**Background**

Speed solvers turn a three-by-three puzzle cube several times a second and don't wait for one layer to line up before they flick the next. Our buyers want a cube for this sport that suits both a club beginner and a regular competitor, who like very different amounts of hold. Worn colours and layers that stop out of line are their main complaints.

**Goals**

- All six faces turn endlessly, both ways.
- A layer turns while the crossing layer is still 35° out of line.
- A layer let go 5° short of a quarter turn settles to within 2°.
- The owner can set how firmly each face holds, without a tool, in at least six settings that can be found again.
- The six colours can't peel or wear off.
- Each coloured face is at least 16 mm across, for a fingertip.

**Constraints**

- Volume: 200,000 a year.
- Cost: US$5 ex works, packed.
- Size: it drops into our retail tray, whose pocket is a 62 mm cube.
- Mass: 100 g at most.
- Loads: a hard squeeze of 80 N on any one coloured face, and a 40 N tug outward on a corner, without damage and without a block coming out.
- Use: indoors, dry hands, many thousands of turns. The owner may lubricate it with silicone.
- Safety: ages 8 and up, to EN 71-1. Anything dangerous to swallow stays shut in after a 1 m drop and a 90 N pull on the piece that covers it.
- Maker: a toy moulder with its own spring coiling. Moulds can have four side actions at most. Assembly is by hand with simple jigs, and there is no welding equipment.

---

**Size, and what the hands do to it**

The tray allows 62 mm and the fingertip asks for three faces of 16 mm, so the side lies between 48 and 62 mm. I choose 56 mm, with blocks at a pitch of 18.7 mm. The cube comes to 90 g, of which about 19 g is metal. With the same walls at 62 mm, the plastic grows by (62/56)², from 71 to 87 g, and the total reaches 106 g. At 48 mm each centre loses 4 mm of height. If its bearing pays for that, the bearing shrinks from 10 to 6 mm and the centre can tilt 1.9° instead of 1.4°.

I rate the cube above the brief, at a 100 N squeeze and a 50 N tug on a corner. The tug has a component of 50/√3 = 29 N along each of three axes, so that is roughly what each of three centres must hold.

**Holding 26 blocks on six screws**

A six-armed core carries a centre on each arm. Centres hold edges, and edges hold corners, by feet that run in circular tracks of 18.5 mm nominal radius. The corner feet have a radius of 18.4 mm and the edges' roofs lie 18.6 mm out at their middles, which leaves 0.2 mm between them. A corner's foot begins 5.5 mm from the middle plane and the roof ends at 9.15 mm, which gives 3.65 mm of hold. The roofs are flatter than the track, and so are the ends of the centres' undersides, which leads the feet in.

Centres screwed down rigidly would be cheapest, but then the blocks can't spread when a crossing layer is out of line, and the cube locks. So each centre slides on its screw against a spring. The rounded noses of edges and caps act as cams, the centres lift, and the springs close the cube again. More lift helps this but loosens the hold on the corners. I stop it at about 0.7 mm, where a guide tube on the centre meets the washer under the screw's head.

That guide tube bears on about 10 mm of plain shank, clear of the thread. The spring runs round the tube: 6.2 mm outside, 0.5 mm wire, 3.5 working coils. Its rate is 79,300 × 0.5⁴ / (8 × 5.7³ × 3.5) = 0.96 N/mm.

**Setting the hold without a key**

Turning the screw would set the tension for nothing, but it needs a screwdriver and changes the lift too, so a loose setting would also be a weak one. I keep the two apart. Under a cap that is prised off, an acetal ring carries the spring and has two wings for the fingers. Its lugs sit in notches on two flights of nine steps, 0.2 mm each. The spring is 12.7 mm free. With the blocks drawn together it is 8.4 mm long on the first step, so the force is 4.3 × 0.96 = 4.1 N there and 5.9 × 0.96 = 5.7 N on the ninth. The lift stays the same on every step. Ticks in the floor grow with the tension, so a setting can be found again.

**Lining up by magnets**

Spring-loaded balls in the seams would centre a layer, but they rub all the way round. Magnets pull only near the quarter turn. Each corner wall that faces an edge has a 4 x 2 mm neodymium disc behind it, and so has the edge: 48 discs in 24 pairs, 2.5 mm apart. All corners show one pole and all edges the other, so any scramble works.

These discs are what the safety rule is about. Each is glued in a pocket inside a coloured shell, and the shell must then stay on its block. Welding isn't available, so the shell has three holds. Eight crush ribs in its socket grip a 2.4 mm peg with 0.08 mm of interference, glue fills the 0.1 mm that they leave round it, and a hook with a 0.6 mm catch snaps round a 3 mm bar.

**Colour that goes right through**

Stickers peel and paint wears, so the colour is in the plastic. A corner shows three colours. Moulding it in one would need three shots and a different mix for each of the eight corners. Separate shells, mitred at the cube's outer edges, need one corner tool and one edge tool, each run in six colours. The cost aim settles it. Two shells go on each of 12 edge feet and three on each of 8 corner stems, and these carriers are black.

Shells, feet, stems, centres and caps are ABS, which moulds cheaply, takes colour well and is tough enough for snaps. The shells' show faces are 1.25 mm, sliding walls 1.05 mm and ribs 1.0 mm. Each sliding wall of a corner shell has three shallow grooves to hold lubricant. Tongues behind the mitres keep neighbouring shells flush.

**What the moulds ask**

At millions of shells a year everything plastic is injection moulded. Shells part on their mitres, with one slide for the hook. Their gates sit in 0.35 mm recesses, at different distances out on edges and corners, so the two scars never pass each other. The sliding walls have 0.5° of draft, which opens the seams slightly outward. The edge foot parts on its middle plane. The corner stem needs two slides, each round one peg.

The centre body uses all four side actions, for four windows that let the cap latch any way round. The cap has two clips with 45° ramps, so that a nail can get it off. The core is PA6, and the screws form their threads straight in it. That saves 1.2 million brass inserts a year, again for cost. Four side pins form the pilot holes of its level arms.

Screws (M3 x 20 with a plain shank), washers and magnets are bought. The springs are coiled in the shop from hard-drawn wire and zinc plated.

**Putting it together**

Magnets are glued into the shells first, with poles checked in a jig. Each socket then gets a drop of glue, and the shells are pressed onto feet and stems until they snap, which holds them while it sets. The yellow centre goes on the core with its ring, spring, washer and screw. The bottom edges slide in from the sides, then come the bottom corners, the middle edges and the four side centres. Top corners, top edges and a film of silicone follow, and the white centre closes the cube. Each screw is run down to its guide tube and backed off 1 3/8 turns, which is 0.69 mm of lift. The rings are set alike and the caps snapped on.

**Check against the brief**

- Six faces turning endlessly: met; there are no end stops.
- Turning with the crossing layer 35° out: missed. I estimate about 25° when lubricated, with a push of about 11 N, and only 12° in the reverse direction. Going further would take more lift and new tracks, at the corners' expense. Both must be worked out anew all the same, and tried on a sample cube at 35° each way and under the 40 N corner tug.
- Settling from 5° to within 2°: missed when dry, to be tested when lubricated. I expect about 1° lubricated; a dry cube won't do it. Since the owner may lubricate but needn't, stronger discs, and pockets to suit, must be worked out for dry tracks.
- Six settings: met, with nine.
- Without a tool: missed at the lowest steps, where a fingertip stops about 0.5 mm above the wings and nails are needed. The wings must grow by clearly more than that, in room won from the cap's underside and, if need be, from up to three of the nine steps, with a shorter, stiffer spring so that the six left still span 4.1 to 5.7 N. How much a fingertip needs has to be tried, and the thinner cap squeezed at 80 N.
- Colours: met; they go right through.
- Face of 16 mm: met, 18.0 mm from the seam to the mitre, across the middle.
- Tray: met, 56 mm.
- Mass: met, 90 g.
- Squeeze of 80 N: to be tested. If one peg's shoulder takes it all, the bearing area is about 3.2 mm² and the stress 25 MPa, or 32 MPa at my 100 N. ABS stands about 42 MPa briefly.
- Corner tug of 40 N: to be tested; I estimate that it holds 55 N.
- 90 N pull on a shell: to be tested. For ribs and hook alone I estimate 100 N new and 90 N once the ribs have relaxed, which leaves no margin. Each peg is therefore glued into its socket as well, with a glue that doesn't craze ABS. Aged shells must be pulled until they fail to show the margin won. The glue adds 48 drops to the hand work on each cube.
- 1 m drop: to be tested.
- Rest of EN 71-1: to be tested; the shells over the magnets must also stand its torque, impact and compression tests.
- Many thousands of turns: not shown. ABS runs on ABS in the tracks, so sample cubes must be cycled, dry and lubricated, and then checked for wear, for screws that have crept round and for the corner tug.
- US$5: not costed. The shared shell tools, the threads formed in the core and the stock magnets serve it. The hand work on 153 pieces, the bought parts, the moulding and the packing must be priced before release.

One cosmetic weakness remains. Ribs of 1.0 mm behind 1.25 mm faces may show faint sink marks. Thinner ribs wouldn't fill, and thicker faces add mass.

I haven't yet put the three changes that the check calls for, to the lift and tracks, to the wings and to the magnets, into the model that follows. All three hold up its release. So does the pull on aged shells, which comes first, because a child could swallow the magnets behind them.

design.py (build123d, millimetres) builds the pieces and their assembly, and ends with product, the parts list, where each made piece names the folder of its shop programs. Its other words: bodies: what moves as one, the first standing still; joins: how the copies of a body hold; joints: a tree, each at 0 in the pose drawn; stops: copies that meet at the end of a range; couples: gears, screws, belts and cables; followers: pushed along until they touch; springs: their two ends; order: each copy with the way it comes from, and how far; show: about six seconds of the product at work; yearly: how many are made in a year; spec: the ratings, loads, sizes and flows of such a product.

FILE: design.py
from math import hypot, radians, sqrt, tan

from build123d import *


# The mouldings have their origin in the middle of the cube and are drawn for the top face.
SIDE = 56
FACE = SIDE / 2
PITCH = SIDE / 3
PLAY = 0.2  # between pieces that slide; between the blocks the springs close it, and it is drawn open
WALL_IN = (PITCH - PLAY) / 2  # sliding walls of the middle row
WALL_OUT = (PITCH + PLAY) / 2  # sliding walls of the outer rows
DRAFT = 0.5  # opens the seams a little toward the outside
WALL, TILE, RIB = 1.05, 1.25, 1  # sliding walls, show faces, and the ribs behind these, which are as thin as will fill, against sink
ROOT_R = 0.3  # inside corners
CEILING = FACE - TILE

# Shells
OUTER_R, RIM_R, CORNER_R = 1.5, 0.5, 2.2
NOSE_R, NOSE_SAG, LIP = 4.5, 2, 2  # crowned nose of the edge's face
KNEE_Z, KNEE_R, KNEE_SAG = 17.5, 3, 0.1  # the edge's flank has flared out only at the track
GROOVES, GROOVE_AT, GROOVE_PITCH, GROOVE_R, GROOVE_DEPTH = 3, 19, 3.7, 0.7, 0.15
PEG_D, PEG_TOP, PEG_LEAD = 2.4, 26.2, 0.3
SOCKET_Z, PEG_GRIP, CRUSH_RIBS, CRUSH_R, CRUSH_BLUNT = 23.3, 0.08, 8, 0.3, 0.05
NODE, BAR = 16.7, 3  # square bars carry the pegs, and meet this far out on each axis
HOOK_X, HOOK_W, HOOK_T, HOOK_BARB, HOOK_PLAY = 19.6, 3.5, 2, 0.7, 0.05
HOOK_Y, HOOK_Z = -(BAR + PLAY) / 2, NODE - BAR / 2 - HOOK_PLAY  # the hook's face beside a bar and its ledge under it
LAP_LOW, LAP_L, LAP_DEEP, LAP_PLAY = 18, 1.5, 1.15, 0.05  # two tongues of each shell cross the mitres
CORNER_GATE, EDGE_GATE, GATE_W, GATE_SUNK = 26, 24.5, 2, 0.35  # on the mitre, where the two scars never pass each other
MAGNET_D, MAGNET_T, GLUE = 4, 2, 0.05
MAGNET_Z = CEILING - GLUE - MAGNET_D / 2
MAGNET_Y = 1.25  # from the seam to a magnet's face, which lies on the wall
POCKET_W, GLUE_SLOT = MAGNET_D + PLAY, 1.8

# Track and feet
TRACK_R = 18.5
FOOT_R = TRACK_R - PLAY / 2
VAULT_R = TRACK_R + PLAY / 2
SEAT_R = FOOT_R + 0.05  # the centres bear on the wings, and are drawn just clear of them
LEAD_R, LEAD_DROP = 30, 0.8  # flatter arcs at the ends of each length of track lead the feet in
FOOT_STEP, WING = 5.5, 5  # where the feet of a layer begin, and half the arch between them
FOOT_WALL, FOOT_DRAFT, TIP_R, FOOT_RIM_R = 1.2, 4, 2.3, 0.4
ARCH_R, ROOF_R, ARCH_DRAFT = 17.7, 19.9, 1
ROOF_HALF, WING_R, NECK_D, NECK_W, NECK_ANGLE = 9.15, 2, 3.6, 5.6, 82

# Core and hardware
HUB_D, ARM_D, ARM_END, ARM_DRAFT = 9.5, 6, 10.8, 1
PILOT_D, PILOT_END = 2.5, 1.6
RELIEF_D, RELIEF_L = 3.2, 1  # takes the screw's plain shank when it is run down to the guide
SCREW_D, SCREW_L, THREAD_L, THREAD_PITCH = 3, 20, 8, 0.5  # M3
HEAD_D, HEAD_H, HEAD_Z, RECESS_L, RECESS_W = 5.6, 2.4, 23.3, 3, 0.7  # ISO 7045 head, cross recess 1
SPRING_D, WIRE, COILS, SPRING_FREE, SPRING_L = 6.2, 0.5, 3.5, 12.7, 8.1
WASHER_D, WASHER_BORE, WASHER_T = 6, 3.2, 0.5  # ISO 7092 M3
WASHER_Z = HEAD_Z - WASHER_T
SPRING_Z = WASHER_Z - SPRING_L
PIVOT_D = SCREW_D + 0.15  # at the guide's outer end; the draft widens it toward the core

# Centre body and cap
FLANGE_Z, FLANGE_R = 19.6, 0.8
BACKLASH = 3  # degrees of play, as drawn, between a flange and its edges
STEM_D, STEM_Z, NOSE_Z, BORE_D, BORE_Z = 10.1, 12.6, 11.3, 8.3, 13.6
GUIDE_D = 4.9  # the tube that runs on the screw's plain shank
LIFT = 0.4  # until that tube meets the washer, which keeps the corners' feet under the edges; 0.7 once the springs have closed the gaps
MOUTH_D, MOUTH_Z = 4, 12.7  # keeps the pivot off the thread and its run-out
CAP_R, CAP_Z, CAP_RIM_R = 5.7, 26.5, 0.3
OCTAGON, FACET, FACET_R = 16.6, 14, 4
ROOM, ROOM_DIAGONAL = 16.4, 18.4
CLIP_W, CLIP_T, CLIP_Z = 4, 1, 19.7
BARB, BARB_Z, WINDOW_Z = 0.4, 20.3, 20.6  # the windows' edges bear on the barbs' 45 degree ramps and draw the cap down
RIB_L, RIB_H, CAP_PLAY, DISH = 3, 1.5, 0.1, 0.5
PRY_W, PRY_H = 4, 0.8

# Tension ring and the notched steps that it sits on
SLEEVE_BORE, SLEEVE_D, SLEEVE_Z, GRIP_D = 6.5, 8.1, 13.9, 13.4
STEPS, STEP_RISE, STEP_Z, STEP_D = 9, 0.2, 19.9, 11.6
TICK_W, TICK_L, TICK_GROW, TICK_DEPTH = 0.4, 0.8, 0.15, 0.15
LUG_R, NOTCH = 0.7, 0.2
LUG_Z = STEP_Z - NOTCH + LUG_R
CLIMB = (STEPS - 1) * STEP_RISE + NOTCH + PLAY / 2  # lifts the lugs clear of the highest step
RING_TOP = CAP_Z - CLIMB

UP, BEHIND = (Align.CENTER, Align.CENTER, Align.MIN), (Align.CENTER, Align.MIN)
MITRE_X, MITRE_Y, MITRE_XY = (Plane((0, 0, 0), z_dir=way) for way in ((-1, 0, 1), (0, -1, 1), (-1, 1, 0)))
SEAM = Plane.XZ.offset(-PITCH / 2)  # between a corner and the edge beside it
MITRE_Z = ROOF_R / sqrt(2)  # where a mitre meets the track

# The turn that brings the top face to each colour's place; yellow lies underneath
FACES = {"White": Rot(0, 0, 0), "Yellow": Rot(180, 0, 0), "Red": Rot(90, 0, 0), "Orange": Rot(-90, 0, 0), "Blue": Rot(0, 90, 0), "Green": Rot(0, -90, 0)}
COLOURS = {"White": "#f6f6f6", "Yellow": "#ffe000", "Red": "#ee1408", "Orange": "#ff8500", "Blue": "#0a46d2", "Green": "#10bc20"}


def slope(angle):
    return tan(radians(angle))


def lean(z):
    """How far the draft has drawn a shell's wall in at this height."""
    return (z - MITRE_Z) * slope(DRAFT)


def dome(*profile):
    """What is common to a profile of (radius, height) turned about each of the three axes."""
    with BuildPart() as part:
        for plane, mode in ((Plane.XZ, Mode.ADD), (Plane.YX, Mode.INTERSECT), (Plane.ZY, Mode.INTERSECT)):
            with BuildSketch(plane):
                Polygon(*profile, align=None)
            revolve(axis=Axis((0, 0, 0), plane.y_dir), revolution_arc=90, mode=mode)
    return part.part


def foot_blank(radius):
    """A corner's foot, solid; its rims are dished for draft."""
    dish = (radius - FOOT_R) * slope(FOOT_DRAFT)
    return dome((0, FOOT_STEP + FOOT_R * slope(FOOT_DRAFT)), (radius, FOOT_STEP - dish), (radius, 2 * radius), (0, 2 * radius))


def foot_hollow():
    """The room under a corner's foot, which widens toward the rims."""
    low, radius = FOOT_STEP - FOOT_WALL, FOOT_R - FOOT_WALL
    return dome((0, low), (radius, low), (radius - (FACE - low) * slope(FOOT_DRAFT), FACE), (0, FACE))


def socket():
    """Hangs under a shell's face and rests on the shoulder round a peg. The peg crushes the tips of its ribs, which spares its wall, and glue fills the room between them."""
    bore, grip, depth = (PEG_D + PLAY) / 2, (PEG_D - PEG_GRIP) / 2, CEILING - SOCKET_Z
    flare = depth * slope(DRAFT)
    with BuildPart() as part:
        with Locations((0, 0, SOCKET_Z)):
            Cone(bore + RIB, bore + RIB + flare, depth, align=UP)
            Cone(bore, bore - flare, depth, align=UP, mode=Mode.SUBTRACT)
        with BuildSketch(Plane.XY.offset(SOCKET_Z)):
            with PolarLocations(grip - CRUSH_BLUNT + CRUSH_R, CRUSH_RIBS):
                RegularPolygon(CRUSH_R, 3, rotation=180)
            Circle(grip, mode=Mode.SUBTRACT)
        extrude(amount=depth)
    return part.part


def peg():
    with BuildPart(Plane.XY.offset(SOCKET_Z - NODE)) as part:
        Cylinder(PEG_D / 2, PEG_TOP - SOCKET_Z, align=UP)
        chamfer(part.edges().sort_by(Axis.Z)[-1], PEG_LEAD)
    return part.part


def hook():
    """A thin leaf in line with its barb, and a stout bow that snaps round a bar of the foot or stem, so that the shell stays on and its magnet shut in."""
    front, back, top, tip = HOOK_Y + HOOK_BARB, HOOK_Y - HOOK_T, HOOK_Z + BAR + PLAY, HOOK_Z - HOOK_T
    root = (CEILING - tip) * slope(DRAFT)
    with BuildPart() as part:
        with BuildSketch(Plane.YZ):
            Polygon((front, CEILING), (front - WALL, CEILING), (front - WALL, top + HOOK_T), (back, top), (back, HOOK_Z), (HOOK_Y - RIB, tip), (HOOK_Y - PLAY, tip),
                    (front, HOOK_Z - ROOT_R), (front, HOOK_Z), (HOOK_Y, HOOK_Z), (HOOK_Y, top), (front, top + HOOK_BARB), align=None)
        extrude(amount=FACE)
        with BuildSketch(Plane.XZ):
            Polygon((HOOK_X, CEILING), (HOOK_X + root, tip), (HOOK_X + HOOK_W - root, tip), (HOOK_X + HOOK_W, CEILING), align=None)
        extrude(amount=FACE, mode=Mode.INTERSECT)
    return part.part


def lap(x):
    """A rib behind the corner's sliding wall. It runs on past the mitre, behind the next shell's wall, and keeps the two flush."""
    with BuildPart() as part:
        with BuildSketch(Plane.XY.offset(x - LAP_L)):
            with Locations((x, WALL_OUT + WALL / 2)):
                Rectangle(RIB, WALL / 2 + LAP_DEEP, align=BEHIND)
        extrude(amount=CEILING - x + LAP_L, taper=-DRAFT)
        with BuildSketch(Plane.XZ.offset(-WALL_OUT - lean(x) - WALL - LAP_PLAY)):
            Polygon((0, 0), (FACE, 0), (FACE, FACE), align=None)
        extrude(amount=WALL, mode=Mode.SUBTRACT)
    return part.part


def gate_recess(at):
    """A notch in the sliding wall, beside the thick face, in which the gate's stub stays clear of the next block."""
    with BuildPart() as part:
        with Locations((at, WALL_OUT + lean(at), at)):
            Box(GATE_W, 2 * GATE_SUNK, GATE_W)
    return part.part


def magnet_pocket():
    """Two cheeks behind the corner's sliding wall, as deep as the magnet, with a slot between for the glue; the outer one runs on as the high tongue."""
    mouth, inside = Plane.XY.offset(CEILING - POCKET_W), MAGNET_Y + MAGNET_T + 2 * GLUE - (PLAY + WALL) / 2
    with BuildPart() as part:
        with BuildSketch(mouth):
            with Locations((PITCH, WALL_OUT + WALL / 2)):
                Rectangle(POCKET_W + 2 * RIB, inside + RIB, align=BEHIND)
        extrude(amount=POCKET_W, taper=-DRAFT)
        with BuildSketch(mouth):
            with Locations((PITCH, WALL_OUT)):
                Rectangle(POCKET_W, inside + WALL / 2, align=BEHIND)
                Rectangle(GLUE_SLOT, WALL_IN, align=BEHIND)
        extrude(amount=POCKET_W, taper=DRAFT, mode=Mode.SUBTRACT)
        add(lap(PITCH + (POCKET_W + RIB) / 2))
    return part.part


def corner_block(inset):
    """The solid corner block, less inset on its face and its two drafted sliding walls."""
    start = WALL_OUT + lean(WALL_OUT) + inset
    width = FACE + (FACE - WALL_OUT) * slope(DRAFT) + inset - start
    with BuildPart() as part:
        with BuildSketch(Plane.XY.offset(WALL_OUT)) as outline:
            with Locations((start, start)):
                Rectangle(width, width, align=Align.MIN)
            fillet(outline.vertices().sort_by_distance((0, 0, 0))[0], CORNER_R - inset)
        extrude(amount=FACE - inset - WALL_OUT, taper=DRAFT)
    return part.part


def make_corner_shell():
    with BuildPart() as room:
        add(corner_block(WALL))
        split(bisect_by=Plane.XY.offset(CEILING), keep=Keep.BOTTOM)
        fillet(room.edges().group_by(Axis.Z)[-1].sort_by_distance((0, 0, FACE))[0], ROOT_R)
    with BuildPart() as grooves:  # hold lubricant on both sliding walls
        with Locations(Pos(GROOVE_AT, WALL_OUT + lean(FACE) + GROOVE_DEPTH - GROOVE_R, FACE) * Rot(-DRAFT, 0, 0)):
            with GridLocations(GROOVE_PITCH, 0, GROOVES, 1):
                Cylinder(GROOVE_R, 2 * PITCH)
        mirror(about=MITRE_XY)
    with BuildPart() as part:
        add(corner_block(0))
        fillet(part.edges().sort_by_distance((FACE, FACE, FACE))[:3], OUTER_R)
        fillet(part.edges().group_by(Axis.Z)[-1].sort_by_distance((0, 0, FACE))[0], RIM_R)
        add([room.part, grooves.part, foot_blank(TRACK_R)], mode=Mode.SUBTRACT)
        split(bisect_by=MITRE_X)
        split(bisect_by=MITRE_Y)
        with Locations((NODE, NODE)):
            add(socket())
        add([Pos(0, NODE) * hook(), magnet_pocket(), mirror(lap(LAP_LOW), MITRE_XY, mode=Mode.PRIVATE)])
        add(gate_recess(CORNER_GATE), mode=Mode.SUBTRACT)
    return part.part


def edge_block(inset):
    """The solid edge block, less inset all round: straight sides, and a crowned nose that flares out toward the knee."""
    with BuildPart() as part:
        for z, radius, sag in ((WALL_OUT, KNEE_R, KNEE_SAG), (KNEE_Z, KNEE_R, KNEE_SAG), (FACE - LIP, NOSE_R, NOSE_SAG)):
            nose, back, half = WALL_OUT + lean(z) + inset, FACE + inset, WALL_IN - lean(z) - inset
            with BuildSketch(Plane.XY.offset(z)) as outline:
                with BuildLine():
                    Polyline((nose + sag, half), (back, half), (back, -half), (nose + sag, -half))
                    ThreePointArc((nose + sag, -half), (nose, 0), (nose + sag, half))
                make_face()
                fillet(outline.vertices().sort_by(Axis.X)[:2], radius - inset)
        loft(ruled=True)
        extrude(outline.sketch, amount=LIP - inset)
    return part.part


def make_edge_shell():
    with BuildPart() as room:
        add(edge_block(WALL))
        split(bisect_by=Plane.XY.offset(CEILING), keep=Keep.BOTTOM)
        fillet(room.edges().group_by(Axis.Z)[-1].sort_by(Axis.X)[0], ROOT_R)
    with BuildPart() as part:
        add(edge_block(0))
        fillet(part.edges().group_by(Axis.Z)[-1].sort_by(Axis.X)[-1], OUTER_R)
        fillet(part.edges().group_by(Axis.Z)[-1].sort_by(Axis.X)[0], RIM_R)
        add(room.part, mode=Mode.SUBTRACT)
        split(bisect_by=MITRE_X)
        Cylinder(ROOF_R, SIDE, rotation=(90, 0, 0), mode=Mode.SUBTRACT)
        with Locations((NODE, 0)):
            add(socket())
        add([hook(), mirror(magnet_pocket(), SEAM, mode=Mode.PRIVATE), Pos(0, -PITCH) * lap(LAP_LOW)])
        add(Pos(0, -PITCH) * gate_recess(EDGE_GATE), mode=Mode.SUBTRACT)
    return part.part


def make_corner_stem():
    ways = [Plane((NODE,) * 3, z_dir=way) for way in ((1, 0, 0), (0, 1, 0), (0, 0, 1))]
    with BuildPart() as part:
        # A domed foot with rounded tips and rim, which runs into the track without catching
        add(foot_blank(FOOT_R))
        fillet(part.edges().sort_by_distance((0, 0, 0))[:3], TIP_R)
        fillet([rim for rim in part.edges() if min(rim.center()) < FOOT_STEP + TIP_R / 2 and rim.distance_to((0, 0, 0)) > FOOT_R], FOOT_RIM_R)
        with Locations(Plane((WALL_OUT,) * 3, z_dir=(1, 1, 1))):
            Cylinder(NECK_D / 2, (NODE - WALL_OUT) * sqrt(3), rotation=(0, 0, 45), align=UP)
        fillet(part.edges(Select.NEW), ROOT_R)
        add(foot_hollow(), mode=Mode.SUBTRACT)
        # Three bars, each with a shoulder and a peg
        with Locations((NODE,) * 3):
            Box(BAR, BAR, BAR)
        with BuildSketch(*[way.offset(BAR / 2) for way in ways]):
            Rectangle(BAR, BAR)
        extrude(amount=SOCKET_Z - NODE - BAR / 2, taper=DRAFT)
        with Locations(ways):
            add(peg())
    return part.part


def make_edge_foot():
    rise = slope(ARCH_DRAFT)
    with BuildSketch() as plan:
        with BuildLine():
            Polyline((FOOT_STEP, 0), (FOOT_STEP + WING * rise, WING), (WALL_OUT, WING), (WALL_OUT + WALL_IN * rise, ROOF_HALF), (FACE, ROOF_HALF), (FACE, 0))
            mirror(about=Plane.XZ)
        make_face()
        fillet(plan.vertices().group_by(Axis.X)[3], KNEE_R)
        fillet(plan.vertices().group_by(Axis.X)[1], WING_R)
    with BuildPart() as part:
        # An arch whose ends are the wings under two centres, and a roof over the feet of two corners
        with BuildSketch():
            Polygon((ROOF_R, 0), (ROOF_R - WALL_OUT * rise, WALL_OUT), (ARCH_R + WALL_OUT * rise, WALL_OUT), (ARCH_R, 0), align=None)
            mirror(about=Plane.XZ)
        revolve(axis=-Axis.Y, revolution_arc=90)
        with Locations([Rot(0, 45, 0) * Pos(0, 0, VAULT_R - LEAD_R) * Rot(turn, 0, 0) * Pos(0, 0, WING) for turn in (90, -90)]):
            Cone(LEAD_R, LEAD_R + WING * rise, WING, align=UP, mode=Mode.SUBTRACT)
        for plane in (Plane.XY, Plane.ZY):
            extrude(plane * plan.sketch, amount=FACE, both=True, mode=Mode.INTERSECT)
        Cylinder(FOOT_R, SIDE, rotation=(0, 0, 180), mode=Mode.INTERSECT)
        Cylinder(FOOT_R, SIDE, rotation=(0, 90, 0), mode=Mode.INTERSECT)
        # A flat neck, widest at its root, and two bars, each with a shoulder and a peg
        with BuildSketch(Plane.XZ):
            with Locations((NODE, NODE)):
                Trapezoid(NECK_W, NODE * sqrt(2) - TRACK_R, NECK_ANGLE, rotation=-45, align=(Align.CENTER, Align.MAX))
                for turn in (0, 90):
                    Rectangle(SOCKET_Z - NODE, BAR, rotation=turn, align=(Align.MIN, Align.CENTER))
        extrude(amount=BAR / 2, both=True)
        fillet(part.edges(Select.NEW), ROOT_R)
        with Locations([Plane((NODE, 0, NODE), z_dir=way) for way in ((1, 0, 0), (0, 0, 1))]):
            add(peg())
    return part.part


def make_centre_body():
    floor = Plane.XY.offset(FLANGE_Z)
    with BuildPart() as part:
        # Round-cornered wall that carries the cap
        with BuildSketch(floor):
            RectangleRounded(2 * WALL_IN, 2 * WALL_IN, CAP_R)
        extrude(amount=CAP_Z - FLANGE_Z)
        draft(part.faces().sort_by(Axis.Z)[1:-1], floor, DRAFT)
        # Square flange, vaulted underneath by the tracks of the four side layers
        with BuildSketch(Plane.YX.offset(-FLANGE_Z)):
            RectangleRounded(2 * WALL_IN, 2 * WALL_IN, FLANGE_R)
        extrude(amount=FLANGE_Z - MITRE_Z, taper=DRAFT)
        for turn in ((0, 90, 0), (90, 0, 0)):
            Cylinder(SEAT_R, SIDE, rotation=turn, mode=Mode.SUBTRACT)
            with Locations((0, 0, SEAT_R - LEAD_DROP - LEAD_R)):
                Cylinder(LEAD_R, SIDE, rotation=turn, mode=Mode.SUBTRACT)
        # Room for the ring, with four windows so that the cap latches any way round, and two notches to prise it off
        with BuildSketch(Plane.YX.offset(-CAP_Z)):
            RectangleRounded(ROOM, ROOM, CAP_R - WALL)
            Rectangle(ROOM_DIAGONAL, ROOM_DIAGONAL, rotation=45, mode=Mode.INTERSECT)
        extrude(amount=CAP_Z - FLANGE_Z, taper=DRAFT, mode=Mode.SUBTRACT)
        with Locations([floor.rotated((0, 0, turn)) for turn in (45, -45)]):
            Box(SIDE, CLIP_W + 2 * PLAY, WINDOW_Z - FLANGE_Z, align=UP, mode=Mode.SUBTRACT)
        with Locations((0, 0, CAP_Z - PRY_H)):
            Box(SIDE, PRY_W, PRY_H, rotation=(0, 0, -45), align=UP, mode=Mode.SUBTRACT)
        # Stem
        with BuildSketch(Plane.XZ):
            Polygon((0, NOSE_Z), (ARM_D / 2, NOSE_Z), (STEM_D / 2, STEM_Z), (STEM_D / 2 + (FLANGE_Z - STEM_Z) * slope(DRAFT), FLANGE_Z), (0, FLANGE_Z), align=None)
        revolve(axis=Axis.Z)
        # Two flights of steps that rise clockwise, each step with a notch for a lug and a tick that grows with the tension
        for step in range(STEPS):
            rise, span = step * STEP_RISE, 180 / STEPS
            with Locations([Pos(0, 0, FLANGE_Z) * Rot(0, 0, half - step * span) for half in (0, 180)]):
                Cylinder(STEP_D / 2, STEP_Z + rise - FLANGE_Z, arc_size=span, rotation=(0, 0, -span / 2), align=None)
                with Locations((STEP_D / 2 + PLAY, 0)):
                    Box(TICK_L + step * TICK_GROW, TICK_W, 2 * TICK_DEPTH, align=(Align.MIN, Align.CENTER, Align.CENTER), mode=Mode.SUBTRACT)
            with Locations(Pos(0, 0, LUG_Z + rise) * Rot(0, 0, -step * span)):
                Cylinder(LUG_R, GRIP_D, rotation=(0, 90, 0), mode=Mode.SUBTRACT)
        # A well for the ring, and in it the guide, whose end limits the lift at every setting
        with Locations((0, 0, BORE_Z)):
            Cone(BORE_D / 2, BORE_D / 2 + (CAP_Z - BORE_Z) * slope(DRAFT), CAP_Z - BORE_Z, align=UP, mode=Mode.SUBTRACT)
            guide = WASHER_Z - LIFT - BORE_Z
            Cone(GUIDE_D / 2 + guide * slope(DRAFT), GUIDE_D / 2, guide, align=UP)
        with Locations((0, 0, NOSE_Z)):
            pivot = WASHER_Z - LIFT - NOSE_Z
            Cone(PIVOT_D / 2 + pivot * slope(DRAFT), PIVOT_D / 2, pivot, align=UP, mode=Mode.SUBTRACT)
            Cone(MOUTH_D / 2, PIVOT_D / 2, MOUTH_Z - NOSE_Z, align=UP, mode=Mode.SUBTRACT)
    return part.part

def make_centre_cap():
    underside = Plane.XY.offset(CAP_Z)
    with BuildPart() as part:
        with BuildSketch(underside):
            RectangleRounded(2 * WALL_IN, 2 * WALL_IN, CAP_R)
        extrude(amount=FACE - CAP_Z)
        draft(part.faces().sort_by(Axis.Z)[1:-1], underside, DRAFT)
        # Eight shallow facets round a flat octagon, blended into each other and into the rim
        for turn in range(0, 360, 45):
            split(bisect_by=Plane(Rot(0, 0, turn) * Pos(OCTAGON / 2, 0, FACE) * Rot(0, FACET, 0)), keep=Keep.BOTTOM)
        top = part.faces().sort_by(Axis.Z)[-1]
        fillet([crease for crease in part.edges() if sum(v in top.vertices() for v in crease.vertices()) == 1], FACET_R)
        fillet([rim for rim in part.edges() if all(v.Z > CAP_Z + PLAY and hypot(v.X, v.Y) > WALL_IN for v in rim.vertices())], CAP_RIM_R)
        # Room over the screw's head
        with Locations(underside):
            Cone(STEP_D / 2, SLEEVE_D / 2, DISH, align=UP, mode=Mode.SUBTRACT)
        # Four locating ribs
        with BuildSketch(underside):
            with PolarLocations(ROOM / 2 - CAP_PLAY - CLIP_T / 2, 4):
                Rectangle(CLIP_T, RIB_L)
        extrude(amount=-RIB_H)
        # Two clips on a diagonal, ramped both ways so that a fingernail gets the cap off again
        back = ROOM_DIAGONAL / 2 - CAP_PLAY
        root = back - CLIP_T - (CAP_Z - CLIP_Z) * slope(DRAFT)
        for turn in (45, 225):
            with BuildSketch(Plane.XZ.rotated((0, 0, turn))) as clip:
                Polygon((back, CAP_Z), (root - 2 * ROOT_R, CAP_Z), (root, CAP_Z - ROOT_R), (back - CLIP_T, CLIP_Z), (back, CLIP_Z), (back + BARB, BARB_Z), (back, BARB_Z + BARB), align=None)
                fillet(clip.vertices().group_by(Axis.Y)[-2], ROOT_R)
            extrude(amount=CLIP_W / 2, both=True)
    return part.part

def make_tension_ring():
    flare = (RING_TOP - SLEEVE_Z) * slope(DRAFT)
    with BuildPart() as part:
        # Two wings for the fingers, which point to the ticks; their round lower edges are the lugs
        with BuildSketch(Plane.YZ):
            with Locations((0, LUG_Z)):
                Circle(LUG_R)
            with Locations((0, RING_TOP)):
                Rectangle(2 * (LUG_R + flare), PLAY, align=(Align.CENTER, Align.MAX))
            make_hull()
        extrude(amount=GRIP_D / 2, both=True)
        with Locations((0, 0, SLEEVE_Z)):
            Cone(GRIP_D / 2 - 2 * flare, GRIP_D / 2 - flare, RING_TOP - SLEEVE_Z, align=UP, mode=Mode.INTERSECT)
            # Sleeve for the spring, wide enough to pass the washer and the screw's head
            Cone(SLEEVE_D / 2, SLEEVE_D / 2 + flare, RING_TOP - SLEEVE_Z, align=UP)
        with Locations((0, 0, SPRING_Z)):
            Cone(SLEEVE_BORE / 2, SLEEVE_BORE / 2 + flare, RING_TOP - SPRING_Z, align=UP, mode=Mode.SUBTRACT)
        Cylinder(GUIDE_D / 2 + PLAY, SIDE, mode=Mode.SUBTRACT)
    return part.part


def make_core():
    length = ARM_END - PILOT_END
    with BuildPart() as part:
        Sphere(HUB_D / 2)
        with Locations([turn * Pos(0, 0, PILOT_END) for turn in FACES.values()]):
            Cone(ARM_D / 2 + length * slope(ARM_DRAFT), ARM_D / 2, length, align=UP)
            # Pilot holes, in which the screws form tight threads and so stay set
            Cone(PILOT_D / 2 - length * slope(DRAFT), PILOT_D / 2, length, align=UP, mode=Mode.SUBTRACT)
            # Counterbores for the plain shanks, whose coned floors lead the screws in
            with Locations((0, 0, length - RELIEF_L)):
                Cylinder(RELIEF_D / 2, RELIEF_L, align=UP, mode=Mode.SUBTRACT)
                Cone(RELIEF_D / 2, 0, RELIEF_D / 2, rotation=(180, 0, 0), align=UP, mode=Mode.SUBTRACT)
    return part.part


def make_screw():
    with BuildPart() as part:
        Cylinder(HEAD_D / 2, HEAD_H, align=UP)
        fillet(part.edges().sort_by(Axis.Z)[-1], HEAD_H / 2)
        with Locations((0, 0, -SCREW_L)):
            Cylinder(SCREW_D / 2, SCREW_L, align=UP)
        chamfer(part.edges().sort_by(Axis.Z)[0], THREAD_PITCH)
        # Cross recess
        with BuildSketch(Plane.XY.offset(HEAD_H)):
            Rectangle(RECESS_L, RECESS_W)
            Rectangle(RECESS_W, RECESS_L)
        extrude(amount=-HEAD_H * 0.75, mode=Mode.SUBTRACT)
    return part.part


def tube(outside, bore, length):
    with BuildPart() as part:
        Cylinder(outside / 2, length, align=UP)
        Hole(bore / 2)
    return part.part


def make_spring():
    # The room that the fitted coil takes
    return tube(SPRING_D, SPRING_D - 2 * WIRE, SPRING_L)


def make_washer():
    return tube(WASHER_D, WASHER_BORE, WASHER_T)


def make_magnet():
    with BuildPart() as part:
        Cylinder(MAGNET_D / 2, MAGNET_T, align=UP)
        chamfer(part.edges().filter_by(GeomType.CIRCLE), PLAY)
    return part.part


# Places of the copies
NORMALS = {colour: [round(v) for v in Plane(turn).z_dir] for colour, turn in FACES.items()}
MIDDLE = Pos(0, 0, FACE)
CENTRES = {colour: MIDDLE * turn for colour, turn in FACES.items()}
SHELLS = {colour: [place * Rot(0, 0, 90 * k) for k in range(4)] for colour, place in CENTRES.items()}
ALL_SHELLS = [place for places in SHELLS.values() for place in places]
STEMS = SHELLS["White"] + SHELLS["Yellow"]
FEET = STEMS + SHELLS["Red"][::2] + SHELLS["Orange"][::2]
# Grade N48; corners show one pole and edges the other
CORNER_MAGNET = Pos(PITCH, PITCH / 2 + MAGNET_Y, MAGNET_Z) * Rot(-90, 0, 0)
EDGE_MAGNET = Pos(PITCH, PITCH / 2 - MAGNET_Y - MAGNET_T, MAGNET_Z) * Rot(-90, 0, 0)

if __name__ == "__main__":
    core, body, cap, ring = make_core(), make_centre_body(), make_centre_cap(), make_tension_ring()
    corner, stem, edge, foot = make_corner_shell(), make_corner_stem(), make_edge_shell(), make_edge_foot()
    screw, spring, washer, magnet = make_screw(), make_spring(), make_washer(), make_magnet()
    assembly = Compound(children=[
        MIDDLE * core,  # Core-1
        CENTRES["White"] * body,  # White centre body-1
        CENTRES["Yellow"] * body,  # Yellow centre body-1
        CENTRES["Red"] * body,  # Red centre body-1
        CENTRES["Orange"] * body,  # Orange centre body-1
        CENTRES["Blue"] * body,  # Blue centre body-1
        CENTRES["Green"] * body,  # Green centre body-1
        CENTRES["White"] * cap,  # White centre cap-1
        CENTRES["Yellow"] * cap,  # Yellow centre cap-1
        CENTRES["Red"] * cap,  # Red centre cap-1
        CENTRES["Orange"] * cap,  # Orange centre cap-1
        CENTRES["Blue"] * cap,  # Blue centre cap-1
        CENTRES["Green"] * cap,  # Green centre cap-1
        *[place * edge for place in SHELLS["White"]],  # White edge shell
        *[place * edge for place in SHELLS["Yellow"]],  # Yellow edge shell
        *[place * edge for place in SHELLS["Red"]],  # Red edge shell
        *[place * edge for place in SHELLS["Orange"]],  # Orange edge shell
        *[place * edge for place in SHELLS["Blue"]],  # Blue edge shell
        *[place * edge for place in SHELLS["Green"]],  # Green edge shell
        *[place * corner for place in SHELLS["White"]],  # White corner shell
        *[place * corner for place in SHELLS["Yellow"]],  # Yellow corner shell
        *[place * corner for place in SHELLS["Red"]],  # Red corner shell
        *[place * corner for place in SHELLS["Orange"]],  # Orange corner shell
        *[place * corner for place in SHELLS["Blue"]],  # Blue corner shell
        *[place * corner for place in SHELLS["Green"]],  # Green corner shell
        *[place * foot for place in FEET],  # Edge foot
        *[place * stem for place in STEMS],  # Corner stem
        *[place * EDGE_MAGNET * magnet for place in ALL_SHELLS],  # Edge magnet
        *[place * CORNER_MAGNET * magnet for place in ALL_SHELLS],  # Corner magnet
        *[place * ring for place in CENTRES.values()],  # Tension ring
        *[place * Pos(0, 0, WASHER_Z) * washer for place in CENTRES.values()],  # Washer
        *[place * Pos(0, 0, SPRING_Z) * spring for place in CENTRES.values()],  # Spring
        *[place * Pos(0, 0, HEAD_Z) * screw for place in CENTRES.values()],  # Screw
    ])


def block_at(place, way):
    """The colours of the block that lies that way from the middle, seen from this place."""
    spot = (place * Pos(way)).position - MIDDLE.position
    return tuple(colour for colour, normal in NORMALS.items() if spot.dot(Vector(normal)) > 0.5)


def name(block):
    return "-".join(block).lower() + " " + ("face", "edge", "corner")[len(block) - 1]


def fit_centres(*colours):
    return [{"put": [copy], "from": NORMALS[colour], "travel": FACE} for colour in colours for copy in stacks[colour]]


def fit_blocks(size, layer, from_side=False):
    """Edges (2 colours) or corners (3) of the bottom (-1), middle (0) or top (1) layer."""
    spots = {block: sum(Vector(NORMALS[colour]) for colour in block) for block in copies if len(block) == size}
    return [{"put": ["@" + name(block)], "from": [spot.X, spot.Y, 0] if from_side else [0, 0, 1], "travel": SIDE} for block, spot in spots.items() if spot.Z == layer]


stacks, copies, dials, walls = {}, {}, {}, {}
joins, order, caps, joints, stops, couples, followers = [], [], [], [], [], [], []
for n, colour in enumerate(FACES, 1):
    centre, dial, lid, face, tension = f"{colour} centre body-1", f"Tension ring-{n}", f"{colour} centre cap-1", name([colour]), f"{colour.lower()} tension"
    stacks[colour] = [centre, dial, f"Spring-{n}", f"Washer-{n}", f"Screw-{n}"]
    copies[colour,], walls[colour,], dials[tension] = [centre, lid], centre, [dial]
    joins.append([lid, centre, "snap"])
    caps.append({"put": [lid], "from": NORMALS[colour], "travel": FACE})
    about = {"at": [0, 0, FACE], "axis": NORMALS[colour]}
    joints.append({"name": face, "type": "hinge", "on": "core", "moves": face, **about, "holds_by": [f"Spring-{n}", dial], "lifted": True})
    if colour in ("Blue", "Green"):
        joints[-1].update(type="turn-slide", range={"slide": [0, LIFT], "turn": [0, 360]})
        stops.append({"joint": face + ".slide", "at": LIFT, "between": [centre, f"Washer-{n}"]})
    joints.append({"name": tension, "type": "turn-slide", "on": face, "moves": tension, **about, "range": {"slide": [0, CLIMB], "turn": [-360, 0]},
                   "after": {tension + ".slide": CLIMB}, "holds_by": [dial, centre]})
    stops.append({"joint": tension + ".slide", "at": CLIMB, "between": [dial, lid]})

# Each edge and corner is built aside: its shells, each with a magnet, are pressed, glued and snapped onto a foot or stem
for kind, carrier, places, way in (("edge", "Edge foot", FEET, (1, 0, 1)), ("corner", "Corner stem", STEMS, (1, 1, 1))):
    for n, place in enumerate(places, 1):
        block, inner = block_at(place, way), f"{carrier}-{n}"
        copies[block], presses = [inner], [{"put": [inner]}]
        for colour in block:
            k = [block_at(spot, way) for spot in SHELLS[colour]].index(block) + 1
            shell, disc = f"{colour} {kind} shell-{k}", f"{kind.title()} magnet-{4 * list(FACES).index(colour) + k}"
            copies[block] += [shell, disc]
            walls[block] = shell
            joins += [[shell, inner, "press"], [shell, inner, "glue"], [shell, inner, "snap"], [disc, shell, "glue"]]
            order.append({"group": f"{shell} with magnet", "steps": [{"put": [shell]}, {"put": [disc], "from": [-v for v in NORMALS[colour]], "travel": PITCH}]})
            presses.append({"put": [f"@{shell} with magnet"], "from": NORMALS[colour], "travel": PITCH})
        order.append({"group": name(block), "steps": presses})
        *carried, last = block
        joints.append({"name": name(block), "type": "hinge", "on": name(carried), "moves": name(block), "at": [0, 0, FACE], "axis": NORMALS[last]})
        pushed = [walls[block], *(walls[tuple(c for c in block if c != other)] for other in carried)]
        if last in ("Red", "Orange"):
            couples.append({"follows": name(block), "drive": name([last]), "ratio": 1, "between": pushed})
        else:
            followers.append({"joint": name(block), "between": pushed, "pushed": True})

# The tracks get a film of silicone, and each screw is run down to its guide and backed off 1 3/8 turns; neither is a step here
order += [{"put": ["Core-1"]}, *fit_centres("Yellow"), *fit_blocks(2, -1, from_side=True), *fit_blocks(3, -1), *fit_blocks(2, 0),
          *fit_centres("Red", "Orange", "Blue", "Green"), *fit_blocks(3, 1), *fit_blocks(2, 1), *fit_centres("White"), *caps]

product = {
    "name": "Magnetic 3 x 3 speed cube",
    "yearly": 200000,
    "pieces": {
        **{f"{colour} {piece}": {"folder": piece.replace(" ", "_"), "material": "ABS", "finish": f"{shade} plastic"}
           for piece in ("centre body", "centre cap", "edge shell", "corner shell") for colour, shade in COLOURS.items()},
        "Edge foot": {"folder": "edge_foot", "material": "ABS", "finish": "black plastic"},
        "Corner stem": {"folder": "corner_stem", "material": "ABS", "finish": "black plastic"},
        "Core": {"folder": "core", "material": "PA6", "finish": "black plastic"},
        "Tension ring": {"folder": "tension_ring", "material": "acetal (POM)", "finish": "#2a7fd4 plastic"},
        "Spring": {"folder": "spring", "material": "spring steel", "finish": "zinc steel"},
        "Screw": {"bought": "puzzle cube screw M3 x 20, pan head with cross recess, plain shank, thread-forming end", "material": "steel", "finish": "zinc steel", "grams": 1.35,
                  "threads": [{"male": True, "d": SCREW_D, "pitch": -THREAD_PITCH, "from": [0, 0, THREAD_L - SCREW_L], "to": [0, 0, -SCREW_L]}]},
        "Washer": {"bought": "washer ISO 7092 M3", "material": "steel", "finish": "zinc steel", "grams": 0.08},
        "Edge magnet": {"bought": "MAGNET 4x2"},
        "Corner magnet": {"bought": "MAGNET 4x2"},
    },
    "bodies": {"core": ["Core-1"], **dials, **{name(block): members for block, members in copies.items()}},
    "joins": joins,
    "joints": joints,
    "stops": stops,
    "couples": couples,
    "followers": followers,
    "springs": [{"copy": f"Spring-{n}", "from": ["core", (place * Pos(0, 0, WASHER_Z)).position], "to": [f"{colour.lower()} tension", (place * Pos(0, 0, SPRING_Z)).position]}
                for n, (colour, place) in enumerate(CENTRES.items(), 1)],
    "order": order,
    "show": [
        {"move": {"white face": 90}, "seconds": 0.7},
        {"move": {"yellow face": 90}, "seconds": 0.7},
        {"move": {"white face": 0, "yellow face": 0}, "seconds": 0.7},
        {"move": {"red face": 180}, "seconds": 0.9},
        {"move": {"orange face": 180}, "seconds": 0.9},
        {"move": {"red face": 360, "orange face": 360}, "seconds": 0.9},
        {"move": {"blue face.turn": 90 + BACKLASH}, "seconds": 0.7},
        {"move": {"green face.turn": 180 + BACKLASH}, "seconds": 0.9},
    ],
    "spec": {"size": [SIDE, SIDE, SIDE], "grams": 90,
             # A hard squeeze on a centre, an edge and a corner, and a tug at a corner
             "loads": [*({"on": f"White {piece}-1", "newtons": 100, "way": [0, 0, -1]} for piece in ("centre cap", "edge shell", "corner shell")),
                       {"on": "White corner shell-2", "newtons": 50, "way": [-1, 1, 1]}]},
}
